We need a wheeled scouting robot with a six-axis arm for our vineyard trials. It drives between the rows and holds our multispectral camera and a small lidar square to the canopy on either side, works on the images on board and sends results over the mobile network. Our own automation team will build about 20 a year in and around our workshop and look after them in the field, so wheels and battery have to come off with hand tools.

The robot can't be wider than 700 mm over everything when it drives, and two people with a ramp have to manage it, so keep it under 70 kg. It should do at least 2 m/s, climb and turn on 15° slopes in loose soil, and stay put there with the power off. Clods and stubs up to 75 mm high pass between the wheels. There are prunings and wire ends all over the ground, and nobody wants to mend a flat. It runs 3 hours on a charge, from a 51.2 V pack, because that's what our chargers are for. Expect dust, spray, dew and air up to 40 °C.

The arm carries 2 kg, sensors and their mount included, and reaches at least 650 mm from its shoulder. It must hold the head level at 0.9 m above the soil, facing either row. The camera is 86 x 74 x 58 mm deep, 0.4 kg, with four M3 threads on 74 x 60 mm. We'll want to try grippers later, so give the arm the standard ISO 9409-1-31.5-4-M5 tool face. One stop button at the back has to cut both wheels and arm, and when the power goes the arm must not crash down.

## Design

**What the ground asks of the wheels**

I design for 60 kg, a weight of 589 N. A 15° slope pulls back with 589 x sin 15° = 152 N. With two driven wheels and castors, the driven pair carries about 284 N and must also push the castors through soil, some 43 N more. That needs a grip of 195/284 = 0.69, too much for loose soil. With four driven wheels it is 152/569 = 0.27, so all four are driven.

Steering them is the next thought. A tyre 226 mm across and 140 wide sweeps a circle of 266 mm if it can swivel freely. Two of those leave 168 mm of the permitted 700 for the body, less than the battery needs. Steering by a small angle would fit, but then every turn at a row's end is a wide one. So the wheels don't steer: the robot turns by driving its sides at different speeds. It scrubs the soil, and it sets the motor size. With a grip of 0.7, a wheelbase of 458 and a track of 474, the turn needs at most 0.7 x 589 x 0.229 = 94 N m, or 94/(4 x 0.237) = 100 N at each tyre. At 113 mm radius that is 11.3 N m a wheel; the slope adds 4.3, and the soil's drag on four wheels, twice the castors' 43 N, another 2.4. That makes 18 N m. I choose hub motors rated 18 N m at the wheel: 4.8 N m through a 4:1 planetary set, less its losses. At 253 rpm they give 3.0 m/s. Motors in the hubs also leave the chassis bay, only 184 mm wide, to the electronics.

A 2.2 N m brake on each rotor closes without power. Four of them hold 4 x 2.2 x 4/0.113 = 311 N, twice what the slope pulls.

**Four wheels on the soil**

A rigid frame on rough ground stands on three wheels and shakes the camera. Each wheel therefore hangs on a milled 6061 swing arm, 169 mm from pivot to axle, with a coil-over shock at its tip. It moves 8° up onto a rubber buffer and 5° down.

The axle is held at one end only. I take three times the static wheel load, 440 N, acting 87 mm outside the socket: 38 N m. The weakest section, 13 mm across its flats with a 7.5 mm cable bore, has a modulus of about 320 mm³, so it sees 120 N/mm². A tyre scrubbing sideways adds 0.7 x 440 x 0.113 = 35 N m, which makes about 230. Heat-treated 42CrMo4 yields at 750 in this size, but fatigue at the sharp shoulder beside the flats must be worked out before release. The same flats react the drive torque. At the 36 N m peak their edges press with over 100 N/mm², reversing all day, so they sit in a steel socket bolted to the aluminium arm.

Tyres are natural rubber, moulded with chevron lugs and bonded to turned rims. A foam core replaces air, so thorns don't matter. Six M5 screws from outside release rim and tyre without opening the motor.

**A narrow chassis with the battery under it**

Two 6 mm side plates carry pivots, shocks, floor and crossbars. At twenty robots a year, laser-cut 6061 with drilled and tapped holes needs only a jig. The battery, 8.2 kg and 174 x 346 x 86 mm, would cover half the floor, which the four wheel drives, the control computer and the power board already fill. It hangs below instead, which also keeps its mass low. Its tray has slots over four screws; two more lock it. With those out and the four loosened, it slides forward and comes down.

The body is one 2.5 mm ASA sheet formed over a tool with 3° of draft, then routed. The decks stand on 7 mm steel spacers through the shell, so the arm's load never rests on plastic, and a 6 mm foam gasket is pressed to 4.5 mm between shell and deck. The acrylic cover over the deck boxes also serves as the arm's resting place.

**One joint, seven times**

Fully stretched, the tool face is 753 mm from the shoulder axis. With the load's centre 80 mm further out, 2 kg asks 2 x 9.81 x 0.83 = 16 N m. The arm's own 3 kg or so beyond the shoulder, at about 0.5 m, adds 15. That makes 31 N m at the shoulder. By the same sum the elbow needs about 15 and the pitch joint 6. The waist works against gravity only on a slope, 31 x sin 15° = 8; yaw needs about 4 at worst, and roll less.

A single joint module therefore suits everything but the shoulder: a frameless 0.3 N m motor, a 60:1 strain wave set and a crossed roller bearing in a 65 mm housing, rated 14 N m and 33 at peak. For the shoulder I could design a bigger module, with its own housing, shaft, flange and board. I put two standard ones back to back instead. They give 28 N m and hold the upper arm from both sides. At full stretch with 2 kg, shoulder and elbow then run slightly over their rating. The price is a gap at the second ear that has to be measured and shimmed. So 140 modules a year have the same turned and milled insides, except for what a brake will change in some of them. Housings and clamp rings are 6061; shafts, cable tubes, seal sleeves and output flanges are 7075.

Upper arm and forearm are milled fittings bonded to drawn tubes. The upper tube, 38 x 2 mm, bends by about 1 mm at the tool under full load, at a stress near 16 N/mm².

**Leads through turning joints**

Each joint has a 6 mm hole. Two 1.5 mm² cores at 24 V and a data pair fit through it, from board to board. The leads of camera and lidar don't, so they run outside in a 19 mm sleeve, with a loop at the elbow. Link covers press foam gaskets, and board covers press O-rings. The rear panel's leads plug into couplers in the bulkhead, so panel and shell come off without cutting anything.

**When the power goes**

A brake in every joint would hold the arm, but make each module longer and heavier. I use the motors instead: without supply, each board joins the phases through resistors, and the arm sinks. I estimate 30° a second, or 45 with the full 2 kg. It isn't held, so nobody may stand under it. That rule won't keep a hand or a head out of the way, so shoulder, elbow and pitch joint must each get a brake that closes without power, sized with a margin over their 31, 15 and 6 N m. These modules grow longer and heavier, and the loads on shoulder and elbow have to be worked out again. The stop button drops the contactor for wheels and arm, switches off the arm's converter and closes the wheel brakes.

**Building it**

The chassis is screwed together first, then come hubs, swing arms, electronics and battery, then shell, panel and decks. The arm is built on the bench from the foot outward, because its cores are threaded by their bare ends toward the foot. Sensor head, deck boxes and cover go on last.

**Check against the brief**

The model that follows has neither the arm's brakes, nor stronger motors in shoulder and elbow, nor a larger battery yet. The brakes and the sum for the axle's fatigue hold up its release, and so do the motors unless the buyer holds less at full stretch; the battery does so only if the buyer wants 2 m/s for the whole three hours, or if the test at a slower pace falls short.

- Width: met, 614 mm over the tyres, and about 625 with the head turned to the left row, as long as the yaw joint does most of the turning.
- Mass: 60 kg by estimate; the first one must be weighed.
- Speed: met, 3.0 m/s.
- Slope: torque met by calculation, though turning on it can take the full 18 N m rating, half the peak; grip in loose soil is to be tested. With the centre of mass 350 mm up, 81 N m resists tipping sideways against the arm's 31. Lengthways it is 77, and wheel brakes closing downhill add (311 - 152) x 0.35 = 56 to that 31. With the arm stretched ahead it can tip, so the control must keep the arm drawn in on slopes; how far is to be calculated.
- Standing without power: met, 311 N against 152.
- Clearance: met on the drawing, 85 mm against 75 under the tray's screws with the suspension fully pressed. What squashed tyres and loose soil take of those 10 mm has yet to be found.
- Flats: met, there is no air.
- Three hours: missed at a steady 2 m/s in loose soil, to be tested at a slower pace. 768 Wh allow 256 W; computers, sensors and brakes take about 120, and the soil's drag of 86 N takes 86 x 2 = 172 more. Holding that pace needs more than 292 x 3 = 876 Wh, how much more depends on the drives' losses and on the arm with its brakes, and costs weight and room under the floor: does the buyer need it, or is scouting slower?
- 51.2 V pack: met.
- 2 kg: met for moves, since the shoulder peaks at 66 N m. Held at full stretch, shoulder and elbow exceed their rating by up to about a tenth, and by more once the brakes add their weight, so that pose is for short spells only. This stays open: both joints need stronger motors, or would the buyer hold less out there?
- Reach: met, 753 mm.
- Level head at 0.9 m: met, up to 1.05 m with the forearm raised 60°, to either side.
- Camera threads and tool face: met, M3 screws on 74 x 60 mm and four M5 threads on a 31.5 mm circle.
- Images and network: a vision computer and a 5G router stand on the deck; their pace and the reception between the rows are to be tested.
- Stop button: met, the one contactor it drops feeds wheels and arm.
- Arm without power: missed until shoulder, elbow and pitch joint have their brakes. On its motors alone it should sink, not fall; to be tested loaded.
- Dust, spray, dew and 40 °C: to be tested. I estimate the hottest chips on the joint boards within 10 °C of their limit in 45 °C air.
- Wheels and battery off with hand tools: met, six M5 screws for each wheel and six M4 for the tray.

Two more things to watch are the play of the acetal pivot bushes, and the sensor sleeve, which by my estimate has only 8 mm to spare at full wrist pitch before it must draw on its loop at the elbow.

design.py (build123d, millimetres) builds the pieces and their assembly, and ends with product, the parts list, where each made piece names the folder of its shop programs. Its other words: bodies: what moves as one, the first standing still; joins: how the copies of a body hold; joints: a tree, each at 0 in the pose drawn; stops: copies that meet at the end of a range; loops: pins that close a linkage; couples: gears, screws, belts and cables; rolls: how it runs on the floor; springs: their two ends; cables: drawn only; order: each copy with the way it comes from, and how far; show: about six seconds of the product at work; along: threaded on before the wire is fixed; yearly: how many are made in a year; spec: the ratings, loads, sizes and flows of such a product; drives: what moves each axis; tools: tool points with their payload. Part 1 of 5:

FILE: design.py
"""Vineyard scouting rover: four sprung hub-motor wheels, a six-axis arm and a sensor head."""
from collections import namedtuple
from functools import cache
from math import acos, asin, atan2, cos, degrees, hypot, radians, sin, sqrt, tan

from build123d import *


# ---------------------------------------------------------------- sizes: running gear
TRACK, WHEELBASE = 474, 458
TYRE_D, TYRE_W, TYRE_WALL, CROWN_D, SHOULDER_D = 226, 140, 2, 214, 190
LUGS, LUG_W, LUG_SLANT, LUG_OVER = 16, 9, 20, 15
RIM_D, RIM_FLANGE_D, BEAD_SPAN, BEAD_W = 130, 140, 134, 2.5
AXLE_Z = TYRE_D / 2
SWING_X, SWING_T, SWING_BOSS = 150, 15, 37  # outer face, thickness, length of the pivot boss
PIVOT_Y, PIVOT_Z, PIVOT_D, BUSH_D = 62, 141, 20, 23
PIVOT_PLAY, BUSH_FLANGE_D, PIVOT_GAP, THRUST_T = 0.3, 30, 1.6, 3  # a greased O-ring round each bush's flange shuts the gap
SWING_L = hypot(WHEELBASE / 2 - PIVOT_Y, PIVOT_Z - AXLE_Z)
SHOCK_BEYOND, SHOCK_X, SHOCK_EYE_W = 32, 129, 12
SHOCK_TOP_Y, SHOCK_TOP_Z, SHOCK_STEP = 240, 265, 15
SHOCK_LOW_Y = PIVOT_Y + (WHEELBASE / 2 - PIVOT_Y) * (1 + SHOCK_BEYOND / SWING_L)
SHOCK_LOW_Z = PIVOT_Z + (AXLE_Z - PIVOT_Z) * (1 + SHOCK_BEYOND / SWING_L)
SHOCK_L = hypot(SHOCK_LOW_Y - SHOCK_TOP_Y, SHOCK_TOP_Z - SHOCK_LOW_Z)
BUMP, DROOP = 8, 5  # degrees of the swing arm
SPRING_D, SPRING_WIRE, SPRING_COILS, SPRING_FITTED, SPRING_FREE, SPRING_SEAT = 27, 3, 13, 100, 119, 20
SOCKET_D, SOCKET_FLANGE_D, SOCKET_FLANGE_T, SOCKET_PCD = 26, 46, 4, 37  # the axle's steel seat in the swing arm
SOCKET_Z = -SWING_T - SOCKET_FLANGE_T

# Hub motor
HUB_D, HUB_BORE, HUB_PCD, HUB_FLANGE_Z, HUB_RIM_Z = 112, 106, 116, 14, 20
HUB_BEARING_Z, HUB_STATOR_Z, BELL_BEARING_Z, GEAR_Z, GEAR_W, OUTER_BEARING_Z = 8, 27, 61, 76, 12, 112
SUN_D, PLANET_D = 21, 31.5  # pitch circles of 30 and 45 teeth, module 0.7
RING_GEAR_D, RING_GEAR_PCD, RIM_BORE, RIM_PCD, RIM_WEB_T, HUB_END = 105, 96, 124, 100, 5, OUTER_BEARING_Z + 4
AXLE_FLATS, AXLE_END, AXLE_BORE, KEY_L, KEY_W = 13, SOCKET_Z - 16, 7.5, 20, 5
MOTOR_LEAD_D, AXLE_BORE_END, LEAD_KNEE_Z, LEAD_SLANT = 6.5, 16, 13, 40  # where the lead leaves the axle's bore, and at what angle
LEAD_NOTCH_W, LEAD_NOTCH_H, STATOR_HUB_D, SEAL_TRACK_D = 9, 5.5, 54, 19.9  # the stator's hub is notched over the lead's way out
K5, G6, N7, P7 = 0.007, -0.01, -0.015, -0.025  # the ISO fits on the bearing seats
PLANET_CARRIER_Z = GEAR_Z + GEAR_W + 1
KEYS = [(5.5, 44), (4, 100.5)]  # floor and middle of the keyseats for stator and planet carrier
BRAKE_Z, BRAKE_GAP, ARMATURE_T, BELL_WEB_Z, BELL_WEB_T, SUN_Z, SUN_FLANGE_T = 35, 0.2, 4.5, 60, 5, 72, 3
LEAF_T, GAP_SHIM_T, BELL_BEARING_W, SNAP_RING_T = 0.3, 0.3, 5, 1.2
LEAF_Z, SNAP_RING_Z = BELL_WEB_Z - LEAF_T, BELL_BEARING_Z + 2 * BELL_BEARING_W + GAP_SHIM_T

# ---------------------------------------------------------------- sizes: chassis and body
BAY, SIDE_T, WALL_T = 92, 6, 8  # half the room between the side plates; plate thicknesses
SIDE_X, SIDE_LAP = BAY + SIDE_T, 4.5
BELLY_Z, FLOOR_Z, BATTERY_Y, TRAY_T = 113, 205, 190, 2
FLOOR_TOP = FLOOR_Z + WALL_T
CHASSIS_REAR, CHASSIS_FRONT, FLOOR_REAR, CHASSIS_NOSE_Z = -290, 360, -332, 301
SHELL_LOW, SHELL_TOP, SHELL_WALL, SHELL_DRAFT = 205, 361, 2.5, 3
SHELL_HALF, SHELL_REAR, SHELL_FRONT, SHELL_CORNER, SHELL_EDGE = 186, -340, 380, 30, 14
NOSE_Y, NOSE_SLOPE = 205, 20
ARCH_X, ARCH_Y, ARCH_Z, ARCH_TOP_X = 122, 95, 276, 156
CHASSIS_TOP = SHELL_TOP - SHELL_WALL
SEAL_T, SIDE_TOP, SIDE_KNEE = 5, CHASSIS_TOP - 3.5, NOSE_Y - 1  # foam strips close the bay against the shell
BAR, BAR_YS = 20, (-214, 25, 70, 170)  # crossbars
DECK_HALF, DECK_REAR, DECK_FRONT, DECK_T = 163, -317, 192, 5
SPACER_H, GASKET_T = 7, 6  # the spacers are higher than the shell's sheet is thick, so the decks bear on steel
DECK_LOW = CHASSIS_TOP + SPACER_H
DECK_Z = DECK_LOW + DECK_T
DECK_SEAM, HATCH, HATCH_CORNER = 46, (-80, 80, -198, 9), 15  # the rear deck lifts off a hatch over the fuses
DECK_WINDOW = (-84, -28, -274, -236)  # in the shell, for the deck's leads with their plugs and slack
ENTRY_W, ENTRY_LOW, ENTRY_HIGH, ENTRY_CORNER = 120, 45, 110, 15  # cable entry in the rear bulkhead
COUPLER_W, COUPLER_H, COUPLER_ENDS, COUPLER_PITCHES, COUPLER_PLATE_T = 19.4, 14.8, (-8, 14), (23, 19), 2  # keystone cut-outs, where the panel's leads part from the bay's
BULKHEAD_Y, HOOD_SEAL_T, HOOD_GAP, HOOD_BOSS_L = CHASSIS_REAR + SIDE_LAP, 8, 5.5, 10
HOOD_Y, HOOD_WALL, HOOD_RIM_T, PANEL_GASKET_W, PANEL_GASKET_T = BULKHEAD_Y - HOOD_GAP, 2, 10, 5.5, 3.5  # behind the rear panel
PANEL_Z, PANEL_H, PANEL_TOP_W, PANEL_LOW_W, PANEL_T = 286, 118, 294, 238, 2
RAIL, RAIL_X, RAIL_Z, RAIL_REAR, RAIL_FRONT = 30, 203, 338, -315, 30
OUTRIGGER_Z, OUTRIGGER_T, SHOE_W, SHOE_L, SHOE_H = 174, 20, 35, 70, 30
UPRIGHT_Z = OUTRIGGER_Z + OUTRIGGER_T + SHOE_H
COVER_HALF, COVER_REAR, COVER_FRONT, COVER_Z, COVER_T, POST_W = 224, -310, 5, 442, 4, 32
POST_H = COVER_Z - RAIL_Z - RAIL / 2
CASE_AT, CASE_W, CASE_L, CASE_H, CASE_TAB = (72, -271), 132, 86, 64, (54, 26)
ARM_X, ARM_Y, ARM_PLATE_T, NAV_LIDAR_AT = -32, 120, 10, (12, 268)
ARM_Z = DECK_Z + ARM_PLATE_T

# Bought boxes: centre x, y, then width, length
DRIVES = [(x, y, 70, 84, 28) for y in (-215, 215) for x in (-44, 44)]
COMPUTER, IMU, CONTACTOR, LOGIC_SUPPLY = (0, 100, 150, 100, 55), (0, 0, 36, 36, 16), (58, -5, 50, 50, 58), (-30, 308, 110, 56, 30)
STOP_TIMER, CHOPPER, CLIP_AT = (-60, 12, 24, 34, 45), (58, 308, 56, 56, 45), (-2, -130)
ARM_SUPPLY, VISION = (92, -104, 140, 160, 58), (-98, -122, 126, 210, 40)
POWER_AT, POWER_W, POWER_L, STANDOFF_H = (0, -105), 160, 100, 8
POWER_PLUGS = {"battery": (-52, 39), "contactor": (-20, 39), "logic": (-69, 16), "charge": (-69, 3.5), "coil": (26, 42), "stop": (37, 42), "reset": (48, 42), "mirror": (59, 42),
               "drive 1": (-60, -40), "drive 3": (-40, -40), "arm": (-20, -40), "chopper": (0, -40), "drive 4": (34, -40), "drive 2": (56, -40),
               **{f"brake {k}": (33 + 10 * k, 13) for k in range(1, 5)}}
STUD_PITCH = 16  # of the screw terminals for battery and contactor
BATTERY_SIZE, BATTERY_WELL, BATTERY_PORT, DECK_PORT, PORT_D = (174, 346, 86), 23, (-52, -30), (-56, -258), 26
MOTOR_PORT_Y, MOTOR_PORT_Z = 200, 262

# Rear panel: place on the panel, for each kind of control, and its thread
CONTROLS = {"Stop button": (22, [(0, 35)]), "Main switch": (22, [(0, 3)]), "Data socket": (22, [(-93, 4), (-45, 4), (93, 4)]),
            "Blanking cap": (22, [(45, 4)]), "Charging socket": (22, [(68, -27)]), "Green button": (16, [(-22, -31), (22, -31)]),
            "Dome antenna": (16, [(-113, 34), (113, 34)]), "Whip antenna": (8, [(-78, 29), (78, 29)]), "Panel lamp": (8, [(-42, 37), (42, 37), (-46, -32)])}
SMALL_PANEL_SPOTS, MID_PANEL_SPOTS = [(s * x, 37) for s in (-1, 1) for x in (26, 58, 68)], [(0, 55.5), (0, -51)]
WHIP_LEAN, SOCKET_CAP_AT = (42, -26), (-74, -358, 178)

# ---------------------------------------------------------------- sizes: arm
WAIST_H, SHOULDER_H, UPPER_ARM, FOREARM, CRANK, WRIST, TOOL = 58.5, 45, 350, 218, 57, 70, 100
POSE = {"waist": -26, "shoulder": 104, "elbow": -121, "pitch": 19, "yaw": -64, "twist": 0}
# Parked, every axis is at 0 but the pitch, which is at -6; the elbow's cuff pad then lies on the clear cover, and the wrist pad on the shoulder
LIMITS = {"waist": (-150, 150), "shoulder": (0, 180), "elbow": (-165, 0), "pitch": (-80, 80), "yaw": (-85, 85), "twist": (-160, 160)}

# Joint module
JOINT_D, HOUSING_L, TIE_PCD, RATIO, LEAD = 65, 38, 57.5, 60, 0.3
CARRIER_D, CARRIER_Z, STATOR_D, STACK_Z, STACK_END, WEB_Z, WEB_END, RETAINER_T = 52, 3.5, 50, 6, 13.5, 16, 21, 0.5
SPLINE_Z, WAVE_Z, WAVE_END = WEB_END + RETAINER_T, 22, 26
SPLINE_D, SPLINE_W, SPLINE_PCD, CUP_BOSS_Z, CUP_END, CUP_PCD = 48, 5, 42.5, 30, 32.5, 20
ROLLER_BORE, ROLLER_D, ROLLER_Z, ROLLER_END, RING_T, SEAL_D = 40, 51, 34, 39, 5.5, 49
ROLLER_SHIM_T, NIP = 0.2, 0.03  # each ring of the crossed roller is measured and shimmed, so that it is clamped by so much
CLAMP_Z = ROLLER_END + ROLLER_SHIM_T - NIP
PILOT_D, PILOT_H, FLANGE_Z, OUTPUT_PCD = 42, 1.5, 45.5, 32
BOARD_D, BOARD_BORE, BOARD_PCD, BOARD_Z, PCB_T, TUBE_END, CAVITY_D, CAVITY_H = 48, 13, 42, -1.1, 1.6, -3.1, 50, 7.5
PHASE_Y, PHASE_PITCH, POLE_RING, POLE_RING_Z = -20.4, 4.6, (28, 32), (2.5, 3.7)
# Each length of the arm's bus is two loose cores and a twisted pair: soldered into one board's outlet, under its clamp, and plugged to the next board's inlet
BUS_SOCKET_AT, BUS_SOCKET_ENDS, BUS_PITCH = (-15, 12.2), (4.1, 13.1), 5  # XT30PW: between its pins, and its body's ends from there
BUS_PLUG_END, BUS_PLUG_W, BUS_PLUG_H, BUS_TONGUE, BUS_TAIL_D, BUS_TAIL_L = 19.5, 10.2, 5.2, 6, 2.8, 3.5  # XT30U, with sleeved solder tails
OUTLET_AT, OUTLET_PITCH, OUTLET_TURN, PAIR_PLUG_AT, PAIR_OUTLET_AT = (18.2, -10.5), 6, 60, (17.6, 1.2), (19.2, -3.5)
CLAMP_XS, CLAMP_H, CLAMP_NIP, KEEPER_H = (10, 14.2), 3.6, 0.2, 5.4
Core, POLES = namedtuple("Core", "colour d inlet outlet"), {"+24V": ("red", 1), "GND": ("black", -1)}
BUS = {net: Core(colour, 1.9, (BUS_SOCKET_AT[0] + BUS_PLUG_END + BUS_TAIL_L, BUS_SOCKET_AT[1] + s * BUS_PITCH / 2, PCB_T + BUS_PLUG_H / 2),
                 tuple(Vector(OUTLET_AT) + Vector(s * OUTLET_PITCH / 2, 0).rotate(Axis.Z, OUTLET_TURN))[:2]) for net, (colour, s) in POLES.items()}
BUS["pair"] = Core("white", 1.4, (*PAIR_PLUG_AT, PCB_T + 2), PAIR_OUTLET_AT)
WAY_D = 5  # the cores are threaded by their bare ends
LINK_Z = FLANGE_Z - PILOT_H  # inner face of the link that a module drives
LINK_T, LINK_FLOOR, LINK_RECESS, LINK_EYE, GROOVE_W, CAP_H, LID_T, LID_D, CAP_LID_D = 10, 5, 40, 20, 6.6, 8.5, 1, 58, 62
# Each link cover presses a foam gasket into a rebate, each board cover an O-ring. The arm's other bolted faces go together with flange sealant.
LID_NECK, REBATE_D, REBATE_NECK, REBATE_H, LID_GASKET_T, CAP_SEAL_BORE, CAP_SEAL_CORD, CAP_SEAL_H = 13.5, 47.5, 8, 0.7, 1, 51, 1, 0.75
DRAIN_D, DRAIN_Z, ARM_PLATE_HALF = 4, 5, 84  # the arm breathes and drains through its foot and the arm plate
FOOT_H, FOOT_W, FOOT_T, FOOT_PITCH = WAIST_H - FLANGE_Z, 78, 5, 62
SHOULDER_BAND, EAR_T, EAR_D, EAR_W, RIM_ROUND = 14, 8, 48, 38, 1.5
EAR_FLOOR, EAR_WAY_Z, EAR_SHIM_T = 4, 4.7, 0.5
YOKE_HALF = SHOULDER_BAND / 2 + LINK_Z
YOKE_ENDS = {-1: -YOKE_HALF, 1: YOKE_HALF - EAR_SHIM_T}
EAR_DROP = SHOULDER_H + PILOT_H
# End stops, 2 degrees outside the range: bearing of the pin on the housing, and of the middle of its groove on the link
END_STOPS, STOP_R, STOP_W, STOP_DEPTH = {"waist": (180, 180), "yaw": (120, 210), "twist": (180, 180)}, TIE_PCD / 2, 5, 2.5
UPPER_D, FORE_D, TUBE_WALL, BOND, NECK_BORE = 38, 36, 2, 0.1, 25
UPPER_START, UPPER_NECK, UPPER_SCREW, ELBOW_MID = 54, 78, 68, 18  # from the axis: tube's end, neck's end, screw
FORE_START, WRIST_NECK, SPIGOT_L, WRIST_MID, YAW_MID, YAW_TAIL = 98, 52, 18, 19.5, 23, -7.5
ROLL_BACK, ROLL_FACE, TOOL_T = 38, TOOL - FLANGE_Z, 9.5
CRANK_Z = ELBOW_MID - LINK_Z
# Forearm crank: centre x, y, z, heading, half width, half height
CRANK_ROWS = [(-26, -26, 0, 45, 36, 17), (0, 0, 0, 45, 39, 17), (20, 20, -3, 45, 29, 18), (38, 38, -9, 40, 21, 20),
              (62, 52, -19, 20, 19, 19), (84, 57, -25, 5, 18, 18), (FORE_START, CRANK, CRANK_Z, 0, FORE_D / 2, FORE_D / 2)]
CRANK_HEADING, CRANK_GROOVE, YAW_GROOVE, ROLL_GROOVE = 45, 38, WRIST - 2.5, 45
LID_TAILS = {0: None, CRANK_GROOVE: 37, YAW_GROOVE: 59.5, ROLL_GROOVE: 44}  # for the cable groove under each cover, the place of the screw pair in its tail
# Upper arm cuff: length along the tube, diameter
CUFF_ROWS = [(0, 40.4), (6, 47), (20, 51), (40, 48.5), (60, 43), (76, 40.4)]
CUFF_PAD_X, CUFF_PAD_Y, SPINE_W, SPINE_H, SPINE_SEAT, SPINE_SCREW_XS = 28, 32, 16, 22.5, 21.2, (11, 91, 171)
WRIST_PAD, WRIST_TIE_X = (45, 85, 14, 5), ROLL_FACE + 6  # the pad's ends from the yaw axis, its width and height
HEAD_L, CAMERA_SIZE, FRAME_T, SHELF_Z, SHELF_T = 78, (22, 86, 74), 10, 38, 12
LIDAR_X, LIDAR_PITCH = 14, 48
HOSE_D, SPINE_BEARING = 19, 131  # at the upper arm's tie, from the sleeve round to the spine cover

# ---------------------------------------------------------------- hole tables
Bore = namedtuple("Bore", "at way d depth kind")  # kind: through, blind, flat, ream, tap, tap through, sunk
UP, DOWN, RIGHT, LEFT, AHEAD, BACK = (0, 0, 1), (0, 0, -1), (1, 0, 0), (-1, 0, 0), (0, 1, 0), (0, -1, 0)
CLEAR = {2: 2.2, 2.5: 2.9, 3: 3.4, 4: 4.5, 5: 5.5, 6: 6.6, 8: 9}
BOTH = (-1, 1)


def polar(radius, angle):
    return radius * cos(radians(angle)), radius * sin(radians(angle))


def circle_of(pcd, count, first=0):
    return [polar(pcd / 2, first + 360 * k / count) for k in range(count)]


def bores(spots, z, d, depth, kind="through", way=DOWN):
    return [Bore((x, y, z), way, d, depth, kind) for x, y in spots]


def lugs_of(box):
    """The two screw places of a bought box."""
    return [(box[0], box[1] + s * (box[3] / 2 + 5)) for s in BOTH]


TIES, SPLINE_SPOTS, CUP_SPOTS = circle_of(TIE_PCD, 6, 30), circle_of(SPLINE_PCD, 6), circle_of(CUP_PCD, 9)
OUTPUT_SPOTS, BOARD_SPOTS, LID_SPOTS = circle_of(OUTPUT_PCD, 4, 45), circle_of(BOARD_PCD, 3, 60), circle_of(52, 6, 30)
CAP_LID_SPOTS, CLAMP_SPOTS = circle_of(57, 6, 15), BOARD_SPOTS[::2]
FOOT_SPOTS = [(x * FOOT_PITCH / 2, y * FOOT_PITCH / 2) for x in BOTH for y in BOTH]
TOOL_SPOTS, TOOL_PIN_SPOT, TOOL_PIN_D = circle_of(31.5, 4), polar(31.5 / 2, 315), 5  # ISO 9409-1-31.5-4-M5
TOOL_SCREW_SPOTS = OUTPUT_SPOTS[:3]  # the tool's pin takes the fourth place
CAMERA_SPOTS = [(y * 37, z * 30) for y in BOTH for z in BOTH]
CABLE_R, EAR_SCREW, EAR_DOWEL, DOWEL_D, PASSAGE_Z = 29.3, 8, 14.5, 4, 5
LINK_DOWEL_SPOTS, FOOT_DOWEL_SPOTS, STOP_SPOTS = [polar(OUTPUT_PCD / 2, 70)], circle_of(TIE_PCD, 2, 60), [(STOP_R, 0)]
LIGHTENING_HOLES = bores(circle_of(58.5, 6, 12) + circle_of(58.5, 6, 48), HOUSING_L, 4.2, HOUSING_L - 1.5, "flat")
HOUSING_HOLES = bores(TIES, HOUSING_L, 3.4, HOUSING_L) + LIGHTENING_HOLES + bores(SPLINE_SPOTS, WEB_END, 2.5, WEB_END - WEB_Z, "tap through")
TIE_THREADS, CAP_LID_THREADS = bores(TIES, 0, 3, 7, "tap"), bores(CAP_LID_SPOTS, -CAP_H, 2.5, 7, "tap", UP)
OUTPUT_HOLES = bores(OUTPUT_SPOTS, LINK_FLOOR, 4.5, LINK_FLOOR - PILOT_H) + bores(LINK_DOWEL_SPOTS, LINK_FLOOR, DOWEL_D + 0.05, LINK_FLOOR - PILOT_H)
LID_SCREW_SPOTS = {groove: LID_SPOTS + [(tail, s * (LID_NECK - 3)) for s in BOTH if tail] for groove, tail in LID_TAILS.items()}
LID_THREADS = {groove: bores(spots, LINK_T, 2.5, 6.5, "tap") for groove, spots in LID_SCREW_SPOTS.items()}
RING_HOLES = bores(TIES, HOUSING_L + RING_T, 3.4, RING_T) + bores(TIES, HOUSING_L + RING_T, 5.8, 3.2, "flat")
STOP_PIN_HOLES = bores(STOP_SPOTS, HOUSING_L + RING_T, DOWEL_D, RING_T + 1, "ream")
FLANGE_HOLES = (bores(OUTPUT_SPOTS, FLANGE_Z, 4, FLANGE_Z - CUP_END, "tap through") + bores(CUP_SPOTS, ROLLER_Z + 6.5, 3, 6.5, "tap through")
                + bores(LINK_DOWEL_SPOTS, FLANGE_Z, DOWEL_D, 6, "ream"))
CABLE_TUBE_HOLES = bores(CUP_SPOTS, ROLLER_Z, 3.4, ROLLER_Z - CUP_END)
BUS_HOLES = bores([(BUS_SOCKET_AT[0], BUS[net].inlet[1]) for net in POLES], PCB_T, 1.9, PCB_T) + bores([BUS[net].outlet for net in POLES], PCB_T, 2.15, PCB_T)
CARRIER_HOLES = bores(BOARD_SPOTS, CARRIER_Z, 2, 3, "tap through")
FOOT_HOLES = bores(TIES, FOOT_H, 3, 7, "tap") + bores(FOOT_SPOTS, FOOT_T, 6.6, FOOT_T) + bores(FOOT_DOWEL_SPOTS, 0, DOWEL_D + 0.05, 5, "blind", UP) + [
    Bore((JOINT_D / 2, 0, 8.5), LEFT, 6, 9, "through")]
YOKE_HOLES = OUTPUT_HOLES + LID_THREADS[0] + [Bore((YOKE_ENDS[s], y * EAR_SCREW, LINK_T / 2), (-s, 0, 0), 4, 11, "tap") for s in BOTH for y in BOTH] + [
    Bore((YOKE_ENDS[s], y * EAR_DOWEL, LINK_T / 2), (-s, 0, 0), DOWEL_D, 8, "ream") for s in BOTH for y in BOTH] + [
    Bore((YOKE_ENDS[1], 0, PASSAGE_Z), LEFT, WAY_D, YOKE_HALF - 9, "through")]
EAR_SPOTS, EAR_DOWEL_SPOTS = ([(EAR_DROP - LINK_T / 2, y * across) for y in BOTH] for across in (EAR_SCREW, EAR_DOWEL))
EAR_HOLES = (bores(OUTPUT_SPOTS + EAR_SPOTS, EAR_T, 4.5, EAR_T) + bores(OUTPUT_SPOTS + EAR_SPOTS, EAR_T, 7.5, EAR_T - EAR_FLOOR, "flat")
             + bores(EAR_DOWEL_SPOTS + LINK_DOWEL_SPOTS, EAR_T, DOWEL_D + 0.05, EAR_T) + bores([(EAR_DROP - PASSAGE_Z - 1, 0)], 0, 7, EAR_T - 1, "flat", UP)
             + [Bore((EAR_DROP, 0, EAR_WAY_Z), LEFT, WAY_D, EAR_DROP - 9, "through")])
TOOL_HOLES = (bores(TOOL_SCREW_SPOTS, TOOL_T, 4.5, TOOL_T - PILOT_H) + bores(TOOL_SCREW_SPOTS, TOOL_T, 7.5, TOOL_T - LINK_FLOOR, "flat") + bores(TOOL_SPOTS, TOOL_T, 5, TOOL_T - PILOT_H, "tap through")
              + bores(LINK_DOWEL_SPOTS, TOOL_T, DOWEL_D + 0.05, TOOL_T - PILOT_H) + bores([TOOL_PIN_SPOT], TOOL_T, TOOL_PIN_D, 6, "ream"))
HEAD_PIN_HOLE = Bore((0, TOOL_PIN_SPOT[1], -TOOL_PIN_SPOT[0]), RIGHT, TOOL_PIN_D - 0.05, 5, "ream")


def neck_threads(x, y, z, tube_d):
    """Two M3 threads across a bonded spigot."""
    r = tube_d / 2 - TUBE_WALL - BOND
    return [Bore((x, y, z + s * r), (0, 0, -s), 3, r - NECK_BORE / 2 + 0.5, "tap through") for s in BOTH]


def tube_holes(d, length, inset):
    return [Bore((x, 0, s * d / 2), (0, 0, -s), 3.4, TUBE_WALL + 0.5, "through") for x in (inset, length - inset) for s in BOTH]


UPPER_L, FORE_L = UPPER_ARM - 2 * UPPER_START, FOREARM - WRIST_NECK - FORE_START
UPPER_HOLES, FORE_HOLES = tube_holes(UPPER_D, UPPER_L, UPPER_SCREW - UPPER_START), tube_holes(FORE_D, FORE_L, SPIGOT_L / 2)
SPINE_THREADS = [Bore((x, UPPER_D / 2, 0), BACK, 2.5, TUBE_WALL + 0.5, "tap through") for x in SPINE_SCREW_XS]
SHOULDER_HOLES = bores(TIES, SHOULDER_BAND / 2, 3, SHOULDER_BAND, "tap through") + neck_threads(UPPER_SCREW, 0, 0, UPPER_D) + [
    Bore((UPPER_NECK, 0, 0), LEFT, NECK_BORE, 42, "flat"), Bore((UPPER_NECK - 42, 0, 0), LEFT, 9, 12, "through")]
ELBOW_HOLES = HOUSING_HOLES + neck_threads(UPPER_SCREW, 0, ELBOW_MID, UPPER_D) + bores([(CABLE_R, 0)], 0, WAY_D, 13, "flat", UP) + [
    Bore((UPPER_NECK, 0, ELBOW_MID), LEFT, NECK_BORE, UPPER_NECK - 28, "flat")]
WRIST_HOLES = HOUSING_HOLES + neck_threads(WRIST_NECK + SPIGOT_L / 2, 0, WRIST_MID, FORE_D) + bores([(CABLE_R, 0)], 0, WAY_D, 14, "flat", UP) + [
    Bore((WRIST_NECK + SPIGOT_L, 0, WRIST_MID), LEFT, NECK_BORE, WRIST_NECK + SPIGOT_L - 28, "flat")]
PASSAGE_WAY = Vector(*polar(cos(radians(27)), 32), -sin(radians(27)))
CRANK_PASSAGE = Bore(tuple(Vector(*polar(CRANK_GROOVE + 2.5, CRANK_HEADING), PASSAGE_Z) - 20 * PASSAGE_WAY), tuple(PASSAGE_WAY), 8, 88, "blind")
CRANK_HOLES = [b._replace(at=tuple(Vector(b.at).rotate(Axis.Z, CRANK_HEADING))) for b in OUTPUT_HOLES + LID_THREADS[CRANK_GROOVE]] + neck_threads(
    FORE_START + SPIGOT_L / 2, CRANK, CRANK_Z, FORE_D) + [Bore((FORE_START + SPIGOT_L, CRANK, CRANK_Z), LEFT, NECK_BORE, 42, "flat"), CRANK_PASSAGE]
YAW_PLATE = LINK_Z - WRIST_MID  # inner face of the yaw housing's side plate
YAW_HOLES = (HOUSING_HOLES + bores([(CABLE_R, 0)], 0, WAY_D, YAW_MID - 2, "blind", UP) + [Bore((YAW_PLATE + LINK_T, WRIST - YAW_GROOVE, YAW_MID - 0.5), LEFT, 10, 8, "flat")]
             + [Bore((YAW_PLATE + b.at[2], WRIST - b.at[0], YAW_MID - b.at[1]), LEFT, *b[2:]) for b in OUTPUT_HOLES + LID_THREADS[YAW_GROOVE]])
ROLL_AXIS_Z = YAW_MID - LINK_Z
ROLL_HOLES = OUTPUT_HOLES + LID_THREADS[ROLL_GROOVE] + [Bore((ROLL_FACE, y, ROLL_AXIS_Z + x), LEFT, 3, 7, "tap") for x, y in TIES] + bores([(ROLL_GROOVE, 0)], LINK_T, 10, LINK_T, "flat")

HUB_SPOTS, PIVOT_SPOTS = circle_of(HUB_PCD, 6), circle_of(40, 4, 45)
PLANET_SPOTS = circle_of(SUN_D + PLANET_D, 3)
BRAKE_SPOTS, ARMATURE_SPOTS, RIVET_SPOTS, SUN_SPOTS = circle_of(40, 3), circle_of(43, 3), circle_of(43, 3, 60), circle_of(31, 4, 45)
RING_GEAR_SPOTS, RIM_SPOTS, SOCKET_SPOTS = circle_of(RING_GEAR_PCD, 6, 30), circle_of(RIM_PCD, 6), circle_of(SOCKET_PCD, 4, 45)
BELL_HOLES = (bores(ARMATURE_SPOTS, BELL_WEB_Z + BELL_WEB_T, 3, BELL_WEB_T, "tap through") + bores(SUN_SPOTS, SUN_Z, 3, 8, "tap")
              + bores(RIVET_SPOTS, BELL_WEB_Z + BELL_WEB_T, 4, BELL_WEB_T))  # through these a dial gauge reads the brake's air gap
HUB_COVER_HOLES = bores(HUB_SPOTS, HUB_FLANGE_Z, 4.5, 5)
HUB_SHELL_HOLES = (bores(HUB_SPOTS, HUB_FLANGE_Z, 4, 13.5, "tap", UP) + bores(RIM_SPOTS, HUB_END, 5, 14, "tap")
                   + bores(RING_GEAR_SPOTS, HUB_END, 4.5, HUB_END - GEAR_Z - GEAR_W) + bores(RING_GEAR_SPOTS, HUB_END, 7.5, 4.5, "flat"))
RIM_HOLES, PIVOT_HOLES = bores(RIM_SPOTS, HUB_END + RIM_WEB_T, CLEAR[5], RIM_WEB_T), bores(PIVOT_SPOTS, 0, 5.5, 6, way=UP)
LEAD_WAY = Vector(0, *polar(1, 90 - LEAD_SLANT))
AXLE_HOLES = [Bore(tuple(Vector(0, 0, LEAD_KNEE_Z) + 20 * LEAD_WAY), tuple(-LEAD_WAY), 8, 20, "blind")]
SOCKET_HOLES = bores(SOCKET_SPOTS, SOCKET_Z, CLEAR[5], SOCKET_FLANGE_T, way=UP)
SWING_HOLES = bores([(SWING_L + SHOCK_BEYOND, 0)], -SWING_T, 6, SWING_T, "tap through", UP) + bores([(SWING_L + x, y) for x, y in SOCKET_SPOTS], -SWING_T, 5, SWING_T, "tap through", UP)

FLOOR_SCREW_YS, WALL_SCREW_ZS = (-260, -110, 110, 320), (14, 46, 78)
REAR_WALL_ZS, FRONT_WALL_ZS = (25, 120), (15, 60)
WALLS = [(s * (BATTERY_Y - WALL_T / 2), BELLY_Z, WALL_SCREW_ZS) for s in BOTH] + [
    (CHASSIS_REAR + WALL_T / 2 + SIDE_LAP, FLOOR_TOP, REAR_WALL_ZS), (CHASSIS_FRONT - WALL_T / 2 - SIDE_LAP, FLOOR_TOP, FRONT_WALL_ZS)]
SIDE_M4 = [(y, FLOOR_Z + WALL_T / 2) for y in FLOOR_SCREW_YS] + [(y, z + up) for y, z, ups in WALLS for up in ups]
SIDE_M5 = [(y, CHASSIS_TOP - BAR / 2) for y in BAR_YS]
SIDE_M8 = [(s * 18, OUTRIGGER_Z + OUTRIGGER_T / 2) for s in BOTH]
SIDE_THREADS = (bores([(s * PIVOT_Y + u, PIVOT_Z + v) for s in BOTH for u, v in PIVOT_SPOTS], SIDE_T, 5, SIDE_T, "tap through"))
SIDE_HOLES = SIDE_THREADS + bores(SIDE_M5, SIDE_T, CLEAR[5], SIDE_T)
SPARE_POST_SPOTS = [(s * SHOCK_TOP_Y, SHOCK_TOP_Z - k * SHOCK_STEP) for s in BOTH for k in (1, 2)]
POWER_SPOTS = [(x, y * (POWER_L / 2 - 5)) for x in (5 - POWER_W / 2, 14, POWER_W / 2 - 5) for y in BOTH]
FLOOR_BOXES = DRIVES + [COMPUTER, IMU, CONTACTOR, LOGIC_SUPPLY, STOP_TIMER, CHOPPER]
FLOOR_THREADS = (bores([p for box in FLOOR_BOXES for p in lugs_of(box)], WALL_T, 4, WALL_T, "tap through")
                 + bores([(POWER_AT[0] + x, POWER_AT[1] + y) for x, y in POWER_SPOTS], WALL_T, 3, WALL_T, "tap through")
                 + [Bore((s * BAY, y, WALL_T / 2), (-s, 0, 0), 4, 14, "tap") for s in BOTH for y in FLOOR_SCREW_YS])
TRAY_SCREW_X, TRAY_LOCK_X, TRAY_SLIDE = 55, 20, 9


def wall_threads(heights):
    return [Bore((s * BAY, z, WALL_T / 2), (-s, 0, 0), 4, 14, "tap") for s in BOTH for z in heights]


BATTERY_WALL_THREADS = wall_threads(WALL_SCREW_ZS) + [Bore((s * x, 0, WALL_T / 2), AHEAD, 4, 15, "tap") for x in (TRAY_SCREW_X, TRAY_LOCK_X) for s in BOTH]
HOOD_SPOTS = [(s * (ENTRY_W / 2 + 22), z) for s in BOTH for z in (ENTRY_LOW, ENTRY_HIGH)]
COUPLER_PLATE_SPOTS = [(s * (ENTRY_W / 2 + 7), z) for s in BOTH for z in (ENTRY_LOW + ENTRY_CORNER, ENTRY_HIGH - ENTRY_CORNER)]
REAR_WALL_THREADS = wall_threads(REAR_WALL_ZS) + bores(HOOD_SPOTS + COUPLER_PLATE_SPOTS, WALL_T, 4, WALL_T, "tap through")
DECK_SCREW_X, PLATE_SCREW_X = 20, 72
DECK_SPOTS = [(s * x, y) for x, y in zip((DECK_SCREW_X, PLATE_SCREW_X), BAR_YS) for s in BOTH]
PLATE_SPOTS = [(s * PLATE_SCREW_X, y) for y in BAR_YS[2:] for s in BOTH]
BAR_THREADS = [Bore((s * BAY, 0, 0), (-s, 0, 0), 5, 13, "tap") for s in BOTH] + bores([(s * x, 0) for x in (DECK_SCREW_X, PLATE_SCREW_X) for s in BOTH], BAR / 2, 6, BAR, "tap through")
CASE_SPOTS, CASE_LID_SPOTS = [(s * 54, 0) for s in BOTH], [(s * 60, s * 37) for s in BOTH]
DECK_HOLES = bores(lugs_of(ARM_SUPPLY) + lugs_of(VISION) + [CLIP_AT] + [(CASE_AT[0] + x, CASE_AT[1] + y) for x, y in CASE_SPOTS], DECK_T, 4, DECK_T, "tap through") + bores(
    DECK_SPOTS, DECK_T, 6, DECK_T, "sunk")
NAV_SPOTS = [(NAV_LIDAR_AT[0] + x, NAV_LIDAR_AT[1] + y) for x, y in circle_of(50, 3, 90)]
PLUG_AT = (38, 186)
ARM_PLATE_THREADS = bores([(ARM_X + x, ARM_Y + y) for x, y in FOOT_SPOTS], ARM_PLATE_T, 6, ARM_PLATE_T, "tap through") + bores(
    [(PLUG_AT[0], PLUG_AT[1] + s * 12) for s in BOTH], ARM_PLATE_T, 3, ARM_PLATE_T, "tap through")
ARM_PLATE_HOLES = bores(PLATE_SPOTS, ARM_PLATE_T, CLEAR[6], ARM_PLATE_T) + bores(NAV_SPOTS, ARM_PLATE_T, CLEAR[4], ARM_PLATE_T) + bores(
    [(ARM_X + x, ARM_Y + y) for x, y in FOOT_DOWEL_SPOTS], ARM_PLATE_T, DOWEL_D, 6, "ream")
DRAIN_HOLES = [Bore((-ARM_PLATE_HALF, ARM_Y, DRAIN_Z), RIGHT, DRAIN_D, ARM_PLATE_HALF + ARM_X - 17, "blind"), Bore((ARM_X - 20, ARM_Y, ARM_PLATE_T), DOWN, 3, ARM_PLATE_T - DRAIN_Z, "blind")]
OUTRIGGER_L = RAIL_X + RAIL / 2 - SIDE_X
OUTRIGGER_HOLES = [Bore((0, y, 0), RIGHT, 8, 24, "tap") for y, _ in SIDE_M8] + bores([(RAIL_X - SIDE_X, s * RAIL / 2) for s in BOTH], OUTRIGGER_T / 2, 9, OUTRIGGER_T)
UPRIGHT_L = RAIL_Z - UPRIGHT_Z
UPRIGHT_SPOTS = [(x * RAIL_X, y * RAIL / 2) for x in BOTH for y in BOTH]
UPRIGHT_THREADS = bores([(0, s * RAIL / 2) for s in BOTH], UPRIGHT_L, 8, 24, "tap") + bores([(0, s * RAIL / 2) for s in BOTH], 0, 8, 24, "tap", UP)
SLOT_DEPTH = 9
RAIL_SEATS, RAIL_HOLES = bores([(0, s * RAIL / 2) for s in BOTH], RAIL / 2, 14, SLOT_DEPTH, "flat"), bores([(0, s * RAIL / 2) for s in BOTH], RAIL / 2, 8.5, RAIL)
SHOE_HOLES = bores([((RAIL - SHOE_W) / 2, s * RAIL / 2) for s in BOTH], SHOE_H, CLEAR[8], SHOE_H)


# ---------------------------------------------------------------- sketches and features
def outline(points, plane=Plane.XY):
    """A closed outline. A third number rounds that corner, or chamfers it if negative."""
    with BuildSketch(plane) as sketch:
        Polygon(*[p[:2] for p in points], align=None)
        for u, v, size in (p for p in points if len(p) > 2):
            corner = sketch.vertices().sort_by_distance((u, v, 0))[0]
            fillet(corner, size) if size > 0 else chamfer(corner, -size)
    return sketch.sketch


def half_section(profile):
    """The half section of a round piece, from (diameter, z) corners."""
    return outline([(d / 2, *rest) for d, *rest in profile], Plane.XZ)


def teardrop(radius, neck, blend, length, plane=Plane.XY, half=False):
    """A circle that runs through two hollow blends into a neck along x."""
    waist = sqrt((radius + blend) ** 2 - (neck + blend) ** 2)
    x, y = waist * radius / (radius + blend), (neck + blend) * radius / (radius + blend)
    with BuildSketch(plane) as sketch:
        with BuildLine():
            for s in (1,) if half else BOTH:
                TangentArc((waist, s * neck), (x, s * y), tangent=(-1, 0))
            if half:
                ThreePointArc((x, y), (0, radius), (-radius, 0))
                Polyline((waist, neck), (length, neck), (length, 0), (-radius, 0))
            else:
                ThreePointArc((x, y), (-radius, 0), (x, -y))
                Polyline((waist, neck), (length, neck), (length, -neck), (waist, -neck))
        make_face()
    return sketch.sketch


def turn(profile, mode=Mode.ADD):
    revolve(half_section(profile), Axis.Z, mode=mode)


def ring(bore, outside, z0, z1, mode=Mode.ADD):
    turn([(bore, z0), (outside, z0), (outside, z1), (bore, z1)], mode)


def prism(points, z0, z1, mode=Mode.ADD, plane=Plane.XY):
    extrude(outline(points, plane.offset(z0)), z1 - z0, dir=plane.z_dir, mode=mode)


def block(x0, x1, y0, y1, z0, z1, corner=0, mode=Mode.ADD, plane=Plane.XY):
    prism([(x, y, corner) if corner else (x, y) for x, y in ((x0, y0), (x1, y0), (x1, y1), (x0, y1))], z0, z1, mode, plane)


def rod(at, way, d, length, mode=Mode.ADD):
    add(Solid.make_cylinder(d / 2, length, Plane(at, z_dir=way)), mode=mode)


def drill(table):
    for b in table:
        rod(b.at, b.way, CLEAR[b.d] if b.kind == "sunk" else b.d, b.depth, Mode.SUBTRACT)
        if b.kind == "sunk":  # ISO 10642 head
            add(Solid.make_cone(1.12 * b.d, 0, 1.12 * b.d, Plane(b.at, z_dir=b.way)), mode=Mode.SUBTRACT)


def pierce(spots, d, thickness, z=0):
    add([Solid.make_cylinder(d / 2, thickness, Plane((x, y, z))) for x, y in spots], mode=Mode.SUBTRACT)


def lid_rebate(groove, inset=0, plane=Plane.XY):
    """The outline round a link's screw recess and cable groove."""
    with BuildSketch(plane) as sketch:
        if groove:
            add(teardrop(REBATE_D / 2 - inset, REBATE_NECK - inset, 14 + inset, groove))
            with Locations((groove, 0)):
                Circle(REBATE_NECK - inset)
        else:
            Circle(REBATE_D / 2 - inset)
    return sketch.sketch


def output_seat(plane=Plane.XY, groove=0):
    """Where a link sits on an output flange: pilot, cable eye, room for the screw heads, the gasket's rebate, cable groove."""
    for d, z0, z1 in ((PILOT_D + 0.04, 0, PILOT_H), (LINK_EYE, 0, LINK_T), (LINK_RECESS, LINK_FLOOR, LINK_T)):
        rod(plane.offset(z0).origin, plane.z_dir, d, z1 - z0, Mode.SUBTRACT)
    add(Solid.make_cone(PILOT_D / 2 + LEAD, PILOT_D / 2 - LEAD, 2 * LEAD, plane), mode=Mode.SUBTRACT)
    extrude(lid_rebate(groove, plane=plane.offset(LINK_T - REBATE_H)), REBATE_H, dir=plane.z_dir, mode=Mode.SUBTRACT)
    if groove:
        block(0, groove, -GROOVE_W / 2, GROOVE_W / 2, LINK_FLOOR, LINK_T, mode=Mode.SUBTRACT, plane=plane)
        rod(plane.from_local_coords((groove, 0, LINK_FLOOR)), plane.z_dir, GROOVE_W, LINK_T - LINK_FLOOR, Mode.SUBTRACT)


def stop_arc(joint):
    """The bearings at which a stop groove begins and ends."""
    return [END_STOPS[joint][1] + s * (LIMITS[joint][1] + 1) for s in BOTH]


def stop_groove(joint):
    start, end = stop_arc(joint)
    with BuildSketch(mode=Mode.PRIVATE) as groove:
        with BuildLine(mode=Mode.PRIVATE):
            path = CenterArc((0, 0), STOP_R, start, end - start)
        SlotArc(path, STOP_W)
    extrude(groove.sketch, STOP_DEPTH, dir=UP, mode=Mode.SUBTRACT)


def rear_seat(at, way):
    """Where a module's back sits on a link: pilot for the board carrier, room for the board."""
    rod(at, way, CARRIER_D, PILOT_H, Mode.SUBTRACT)
    rod(at, way, CAVITY_D, CAVITY_H, Mode.SUBTRACT)
    add(Solid.make_cone(CARRIER_D / 2 + LEAD, CARRIER_D / 2 - LEAD, 2 * LEAD, Plane(at, z_dir=way)), mode=Mode.SUBTRACT)


# ---------------------------------------------------------------- joint module
HOUSING_BORE = [(CARRIER_D, 0, -LEAD), (CARRIER_D, CARRIER_Z), (STATOR_D, CARRIER_Z, -LEAD), (STATOR_D, STACK_END), (48, STACK_END), (48, WEB_Z),
                (21.5, WEB_Z), (21.5, WEB_Z + 1), (23, WEB_Z + 1), (23, WEB_END, -LEAD), (SPLINE_D, WEB_END), (SPLINE_D, ROLLER_Z, -LEAD),
                (ROLLER_D, ROLLER_Z), (ROLLER_D, HOUSING_L, -LEAD)]
HOUSING_SEATS = (23, SPLINE_D, STATOR_D, ROLLER_D, CARRIER_D)  # H7
HOUSING = HOUSING_BORE + [(JOINT_D, HOUSING_L, -LEAD), (JOINT_D, 0, -LEAD)]
ROTOR_SHAFT = [(12 + N7, 2, -LEAD), (15, 2, -LEAD), (15, STACK_Z), (17, STACK_Z, -LEAD), (17, STACK_END), (18.6, STACK_END), (18.6, WEB_Z + 1), (17 + K5, WEB_Z + 1),
               (17 + K5, WEB_END - 0.2, -LEAD), (14.03, WEB_END - 0.2), (14.03, WAVE_END, -LEAD), (11, WAVE_END), (11, 5.5), (12 + N7, 5.5)]
TUBE_BORE, TUBE_FLARE = 6, 0.5
CABLE_TUBE = [(TUBE_BORE, TUBE_END, -TUBE_FLARE), (8 + K5, TUBE_END, -0.2), (8 + K5, 5.5), (9, 5.5), (9, CUP_BOSS_Z), (10.97, CUP_BOSS_Z, -LEAD), (10.97, CUP_END), (26, CUP_END), (26, ROLLER_Z),
              (10.97, ROLLER_Z), (10.97, ROLLER_Z + 3, -LEAD), (TUBE_BORE, ROLLER_Z + 3, -TUBE_FLARE)]
OUTPUT_FLANGE = [(11, ROLLER_Z, -LEAD), (26.4, ROLLER_Z), (26.4, CUP_END), (43, CUP_END), (43, ROLLER_Z), (ROLLER_BORE + G6, ROLLER_Z), (ROLLER_BORE + G6, FLANGE_Z, -LEAD),
                 (25, FLANGE_Z, -1), (25, ROLLER_Z + 6.5), (11, ROLLER_Z + 6.5, -1)]
SEAL_SLEEVE = [(ROLLER_BORE - 0.06, CLAMP_Z, -LEAD), (PILOT_D, CLAMP_Z), (PILOT_D, FLANGE_Z, -LEAD), (ROLLER_BORE - 0.06, FLANGE_Z)]
CLAMP_RING = [(ROLLER_D + 0.04, HOUSING_L, -LEAD), (JOINT_D, HOUSING_L, -LEAD), (JOINT_D, HOUSING_L + RING_T, -LEAD), (SEAL_D, HOUSING_L + RING_T, -LEAD), (SEAL_D, ROLLER_END + 1.5),
              (47.5, ROLLER_END + 1.5), (47.5, CLAMP_Z), (ROLLER_D + 0.04, CLAMP_Z)]
BOARD_CARRIER = [(38, CARRIER_Z), (CARRIER_D + 0.06, CARRIER_Z, -LEAD), (CARRIER_D + 0.06, 0.5), (CARRIER_D - 0.04, 0), (CARRIER_D - 0.04, 0.2 - PILOT_H, -LEAD), (BOARD_D + 0.4, 0.2 - PILOT_H),
                 (BOARD_D + 0.4, BOARD_Z + PCB_T), (38, BOARD_Z + PCB_T)]
REAR_CAP = [(CAVITY_D, CAP_SEAL_H - CAP_H), *[(CAP_SEAL_BORE + 2 * CAP_SEAL_CORD, z - CAP_H) for z in (CAP_SEAL_H, 0)], (JOINT_D, -CAP_H, 1.4), (JOINT_D, 0, -LEAD),
            (CARRIER_D, 0, -LEAD), (CARRIER_D, -PILOT_H), (CAVITY_D, -PILOT_H)]
CAP_NOTCH = (CABLE_R - 0.8, 7)  # end and depth of the cable notch
TOOL_FLANGE = [(20, PILOT_H), (PILOT_D + 0.04, PILOT_H), (PILOT_D + 0.04, 0, -LEAD), (JOINT_D, 0, -LEAD), (JOINT_D, TOOL_T, -2), (20, TOOL_T, -LEAD)]


def make_joint_housing():
    with BuildPart() as p:
        turn(HOUSING)
        drill(HOUSING_HOLES)
    return p.part


def make_rotor_shaft():
    with BuildPart() as p:
        turn(ROTOR_SHAFT)
    return p.part


def make_cable_tube():
    """Its disc lies between cup and flange; its tail carries the output encoder's magnet."""
    with BuildPart() as p:
        turn(CABLE_TUBE)
        drill(CABLE_TUBE_HOLES)
    return p.part


def make_seal_sleeve():
    """The link presses it onto the crossed roller's inner ring; the lip seal runs on it, and it centres the link."""
    with BuildPart() as p:
        turn(SEAL_SLEEVE)
    return p.part


def make_output_flange():
    with BuildPart() as p:
        turn(OUTPUT_FLANGE)
        drill(FLANGE_HOLES)
    return p.part


def make_clamp_ring():
    with BuildPart() as p:
        turn(CLAMP_RING)
        drill(RING_HOLES)
    return p.part


def make_stop_ring():
    """The clamp ring of a joint with an end stop."""
    with BuildPart() as p:
        add(make_clamp_ring())
        drill(STOP_PIN_HOLES)
    return p.part


def make_bearing_retainer():
    """Under the circular spline; it shuts the rotor's bearing in against the wave generator's thrust."""
    with BuildPart() as p:
        ring(21, SPLINE_D - 0.4, 0, RETAINER_T)
        pierce(SPLINE_SPOTS, CLEAR[2.5], RETAINER_T)
    return p.part

def make_board_carrier():
    with BuildPart() as between_lugs:
        with BuildSketch():
            Circle(BOARD_D / 2)
            with PolarLocations(BOARD_PCD / 2 + 1, 3, 60):
                Rectangle(8, 4.4, mode=Mode.SUBTRACT)
        extrude(amount=CARRIER_Z)
        fillet([e for e in between_lugs.edges().filter_by(Axis.Z) if e.center().length > BOARD_PCD / 2 and abs(e.center().Y) > 1], 3.2)
    with BuildPart() as p:
        turn(BOARD_CARRIER)
        add(between_lugs.part, mode=Mode.SUBTRACT)
        drill(CARRIER_HOLES)
    return p.part


def make_joint_board():
    with BuildPart() as p:
        ring(BOARD_BORE, BOARD_D, 0, PCB_T)
        pierce(BOARD_SPOTS, CLEAR[2], PCB_T)
        drill(BUS_HOLES)
    return p.part


BUS_AXIS = Plane((*BUS_SOCKET_AT, PCB_T + BUS_PLUG_H / 2), x_dir=AHEAD, z_dir=RIGHT)


def keyed_shell(inset, start, end, mode=Mode.ADD):
    """The XT30's section, whose two cut corners lie at the minus pole."""
    w, h = BUS_PLUG_W / 2 - inset, BUS_PLUG_H / 2 - inset
    key = 0.6 * inset - 1.5
    prism([(-w, -h, key), (w, -h), (w, h), (-w, h, key)], start, end, mode, BUS_AXIS)


def make_bus_socket():
    back, front = BUS_SOCKET_ENDS
    with BuildPart() as p:
        keyed_shell(0, back, front)
        keyed_shell(0.55, front - BUS_TONGUE, front, Mode.SUBTRACT)
        for s in BOTH:  # its legs
            knee = BUS_AXIS.from_local_coords((s * BUS_PITCH / 2, 0, 0))
            rod(knee, RIGHT, 1.4, back)
            rod(knee + Vector(UP), DOWN, 1.8, BUS_PLUG_H / 2 + PCB_T + 1.5)
    return p.part


def make_bus_plug():
    front = BUS_SOCKET_ENDS[1]
    with BuildPart() as p:
        keyed_shell(0, front, BUS_PLUG_END)
        keyed_shell(0.6, front - BUS_TONGUE, front)
        for s in BOTH:
            rod(BUS_AXIS.from_local_coords((s * BUS_PITCH / 2, 0, BUS_PLUG_END)), RIGHT, BUS_TAIL_D, BUS_TAIL_L)
    return p.part


def make_bus_clamp():
    """Under two of the board's screws. One end stands behind the inlet's plug, and fits only if that is home; the other presses the outlet's cores onto the board"""
    (near, far), (screw_x, screw_y) = CLAMP_XS, BOARD_SPOTS[0]
    face, side, tail = BUS_SOCKET_AT[0] + BUS_PLUG_END + 0.2, BUS_SOCKET_AT[1] - BUS_PLUG_W / 2, BUS["GND"].inlet[0] + 0.3
    keeper = [(face, side), (screw_x + 1, side), (screw_x + 1, screw_y - 3), (screw_x + 3, screw_y - 1), (screw_x + 3, screw_y + 3), (face, screw_y + 3)]
    with BuildPart() as p:
        prism(keeper, PCB_T, PCB_T + KEEPER_H)
        prism([(near, -2), (near, 4 - screw_y), (screw_x - 3, 2 - screw_y), (screw_x - 3, -3 - screw_y), (far, -3 - screw_y), (far, -2)], PCB_T, PCB_T + CLAMP_H)
        prism([(near - 3, side), (near - 3, -2.4), (near, -2.4), (near, -1), (near - 1, -1), (near - 1, side)], PCB_T, PCB_T + CLAMP_H)
        rod((0, 0, 0), UP, BOARD_D, PCB_T + KEEPER_H, Mode.INTERSECT)
        for core in BUS.values():
            y = core.outlet[1]
            block(near, far, y - core.d / 2, y + core.d / 2, PCB_T, PCB_T + core.d - CLAMP_NIP, mode=Mode.SUBTRACT)
        for core in map(BUS.get, POLES):  # slots over the plug's tails, then narrower ones that grip its cores
            _, y, z = core.inlet
            for end, w in ((tail, BUS_TAIL_D + 0.2), (far, core.d - CLAMP_NIP)):
                block(face, end, y - w / 2, y + w / 2, PCB_T, z + w / 2, mode=Mode.SUBTRACT)
        pierce(CLAMP_SPOTS, CLEAR[2] + 0.2, CLAMP_H, PCB_T)
        pierce(CLAMP_SPOTS, 4.2, KEEPER_H, PCB_T + CLAMP_H)
    return p.part


def make_rear_cap():
    with BuildPart() as p:
        turn(REAR_CAP)
        with BuildSketch():
            SlotCenterPoint((CAP_NOTCH[0] - 4, 0), (CAP_NOTCH[0], 0), 6)
        extrude(amount=-CAP_NOTCH[1], mode=Mode.SUBTRACT)
        drill(TIE_THREADS + CAP_LID_THREADS)
    return p.part


def make_board_cover():
    """With it off, the joint's board comes out through the rear cap."""
    with BuildPart() as p:
        rod((0, 0, 0), UP, CAP_LID_D, LID_T)
        pierce(CAP_LID_SPOTS, CLEAR[2.5], LID_T)
    return p.part


def make_joint_stator():
    with BuildPart() as p:
        ring(33, STATOR_D - 0.05, STACK_Z, STACK_END)
        with Locations((0, 0, (STACK_Z + STACK_END) / 2)), PolarLocations(20, 12):
            Box(5, 7.5, 11.5)
    return p.part


def make_circular_spline():
    with BuildPart() as p:
        ring(36.2, SPLINE_D - 0.03, SPLINE_Z, SPLINE_Z + SPLINE_W)
        pierce(SPLINE_SPOTS, CLEAR[2.5], SPLINE_W, SPLINE_Z)
    return p.part


def make_flexspline():
    with BuildPart() as p:
        turn([(35, WAVE_Z), (36, WAVE_Z), (36, CUP_END - 0.6), (26, CUP_END - 0.6), (26, CUP_END), (11, CUP_END), (11, CUP_BOSS_Z),
              (26, CUP_BOSS_Z), (26, CUP_END - 1.1), (35, CUP_END - 1.1)])
        pierce(CUP_SPOTS, CLEAR[3], CUP_END - CUP_BOSS_Z, CUP_BOSS_Z)
    return p.part


WAVE_GENERATOR = [(14, WEB_END, -LEAD), (18.6, WEB_END), (18.6, WAVE_Z), (34.8, WAVE_Z, -LEAD), (34.8, WAVE_END, -LEAD), (14, WAVE_END)]
# Its many poles lie far out, so that their field has died away at the output encoder's chip
ROTOR_MAGNET = [(15.03, POLE_RING_Z[1]), (POLE_RING[0], POLE_RING_Z[1]), (POLE_RING[0], POLE_RING_Z[0]), (POLE_RING[1], POLE_RING_Z[0]), (POLE_RING[1], STACK_Z), (15.03, STACK_Z, -LEAD)]


def make_sleeve(bore, outside, z0, z1, edge=LEAD):
    """A plain ring with broken edges."""
    with BuildPart() as p:
        ring(bore, outside, z0, z1)
        if edge and outside - bore > 5 * edge:
            chamfer(p.edges().filter_by(GeomType.CIRCLE), edge)
    return p.part


def make_races(bore, outside, width, z):
    """Inner and outer ring of a bearing."""
    split = bore + 0.32 * (outside - bore)
    return make_sleeve(bore, split, z, z + width, 0.2), make_sleeve(split + 0.4, outside, z, z + width, 0.2)


def make_lip_seal(shaft, outside, z, width):
    with BuildPart() as p:
        turn([(outside + 0.06, z), (outside + 0.06, z + width), (shaft + 1.5, z + width), (shaft, z + 1), (shaft, z + 0.4), (shaft + 2, z + 0.4),
              (shaft + 3, z + width - 1), (outside - 2, z + width - 1), (outside - 2, z)])
    return p.part


# ---------------------------------------------------------------- arm links
def make_foot():
    with BuildPart() as p:
        block(-FOOT_W / 2, FOOT_W / 2, -FOOT_W / 2, FOOT_W / 2, 0, FOOT_T, 8)
        rod((0, 0, 0), UP, JOINT_D, FOOT_H)
        rear_seat((0, 0, FOOT_H), DOWN)
        rod((0, 0, 0), UP, CAVITY_D, FOOT_H, Mode.SUBTRACT)  # the waist's board comes out this way
        drill(FOOT_HOLES)
    return p.part


def make_yoke():
    with BuildPart() as p:
        with BuildSketch() as plan:
            Circle(JOINT_D / 2)
            with Locations((YOKE_ENDS[-1], 0)):
                Rectangle(YOKE_ENDS[1] - YOKE_ENDS[-1], EAR_W, align=(Align.MIN, Align.CENTER))
            fillet([v for v in plan.vertices() if 1 < abs(v.X) < JOINT_D / 2], 20)
        extrude(amount=LINK_T)
        output_seat()
        stop_groove("waist")
        drill(YOKE_HOLES)
    return p.part


def make_yoke_ear():
    with BuildPart() as p:
        extrude(teardrop(EAR_D / 2, EAR_W / 2, 40, EAR_DROP), EAR_T, dir=UP)
        fillet(p.edges().group_by(Axis.Z)[-1].sort_by(Axis.X)[:-1], RIM_ROUND)
        turn([(0, 0), (PILOT_D + 0.04 + 2 * LEAD, 0), (PILOT_D + 0.04, LEAD), (PILOT_D + 0.04, PILOT_H), (LINK_EYE, PILOT_H), (LINK_EYE, EAR_T), (0, EAR_T)], Mode.SUBTRACT)
        drill(EAR_HOLES)
    return p.part


def make_ear_shim():
    """Cut from the shim stock that fills the gap which the shoulder leaves at the second ear, so that its two bearings aren't strained"""
    with BuildPart() as p:
        block(-EAR_W / 2, EAR_W / 2, 0, LINK_T, 0, EAR_SHIM_T, 1)
        pierce([(s * x, LINK_T / 2) for x in (EAR_SCREW, EAR_DOWEL) for s in BOTH], CLEAR[4], EAR_SHIM_T)
        pierce([(0, PASSAGE_Z)], WAY_D + 2, EAR_SHIM_T)
    return p.part


def make_shoulder_fitting():
    """The band between the two shoulder modules, flaring over both into the upper arm's neck."""
    with BuildPart() as p:
        revolve(teardrop(JOINT_D / 2 + 0.8, UPPER_D / 2 - TUBE_WALL - BOND, 40, UPPER_NECK, half=True), Axis.X)
        with BuildSketch(Plane.XY.offset(SHOULDER_BAND / 2), Plane.XY.offset(-SHOULDER_BAND / 2 - 30)):
            Circle(JOINT_D / 2 + 0.2)
            with Locations((-7, 0)):
                Rectangle(60, 80)
        extrude(amount=30, mode=Mode.SUBTRACT)
        for s in BOTH:
            rear_seat((0, 0, s * SHOULDER_BAND / 2), (0, 0, -s))
        drill(SHOULDER_HOLES)
    return p.part
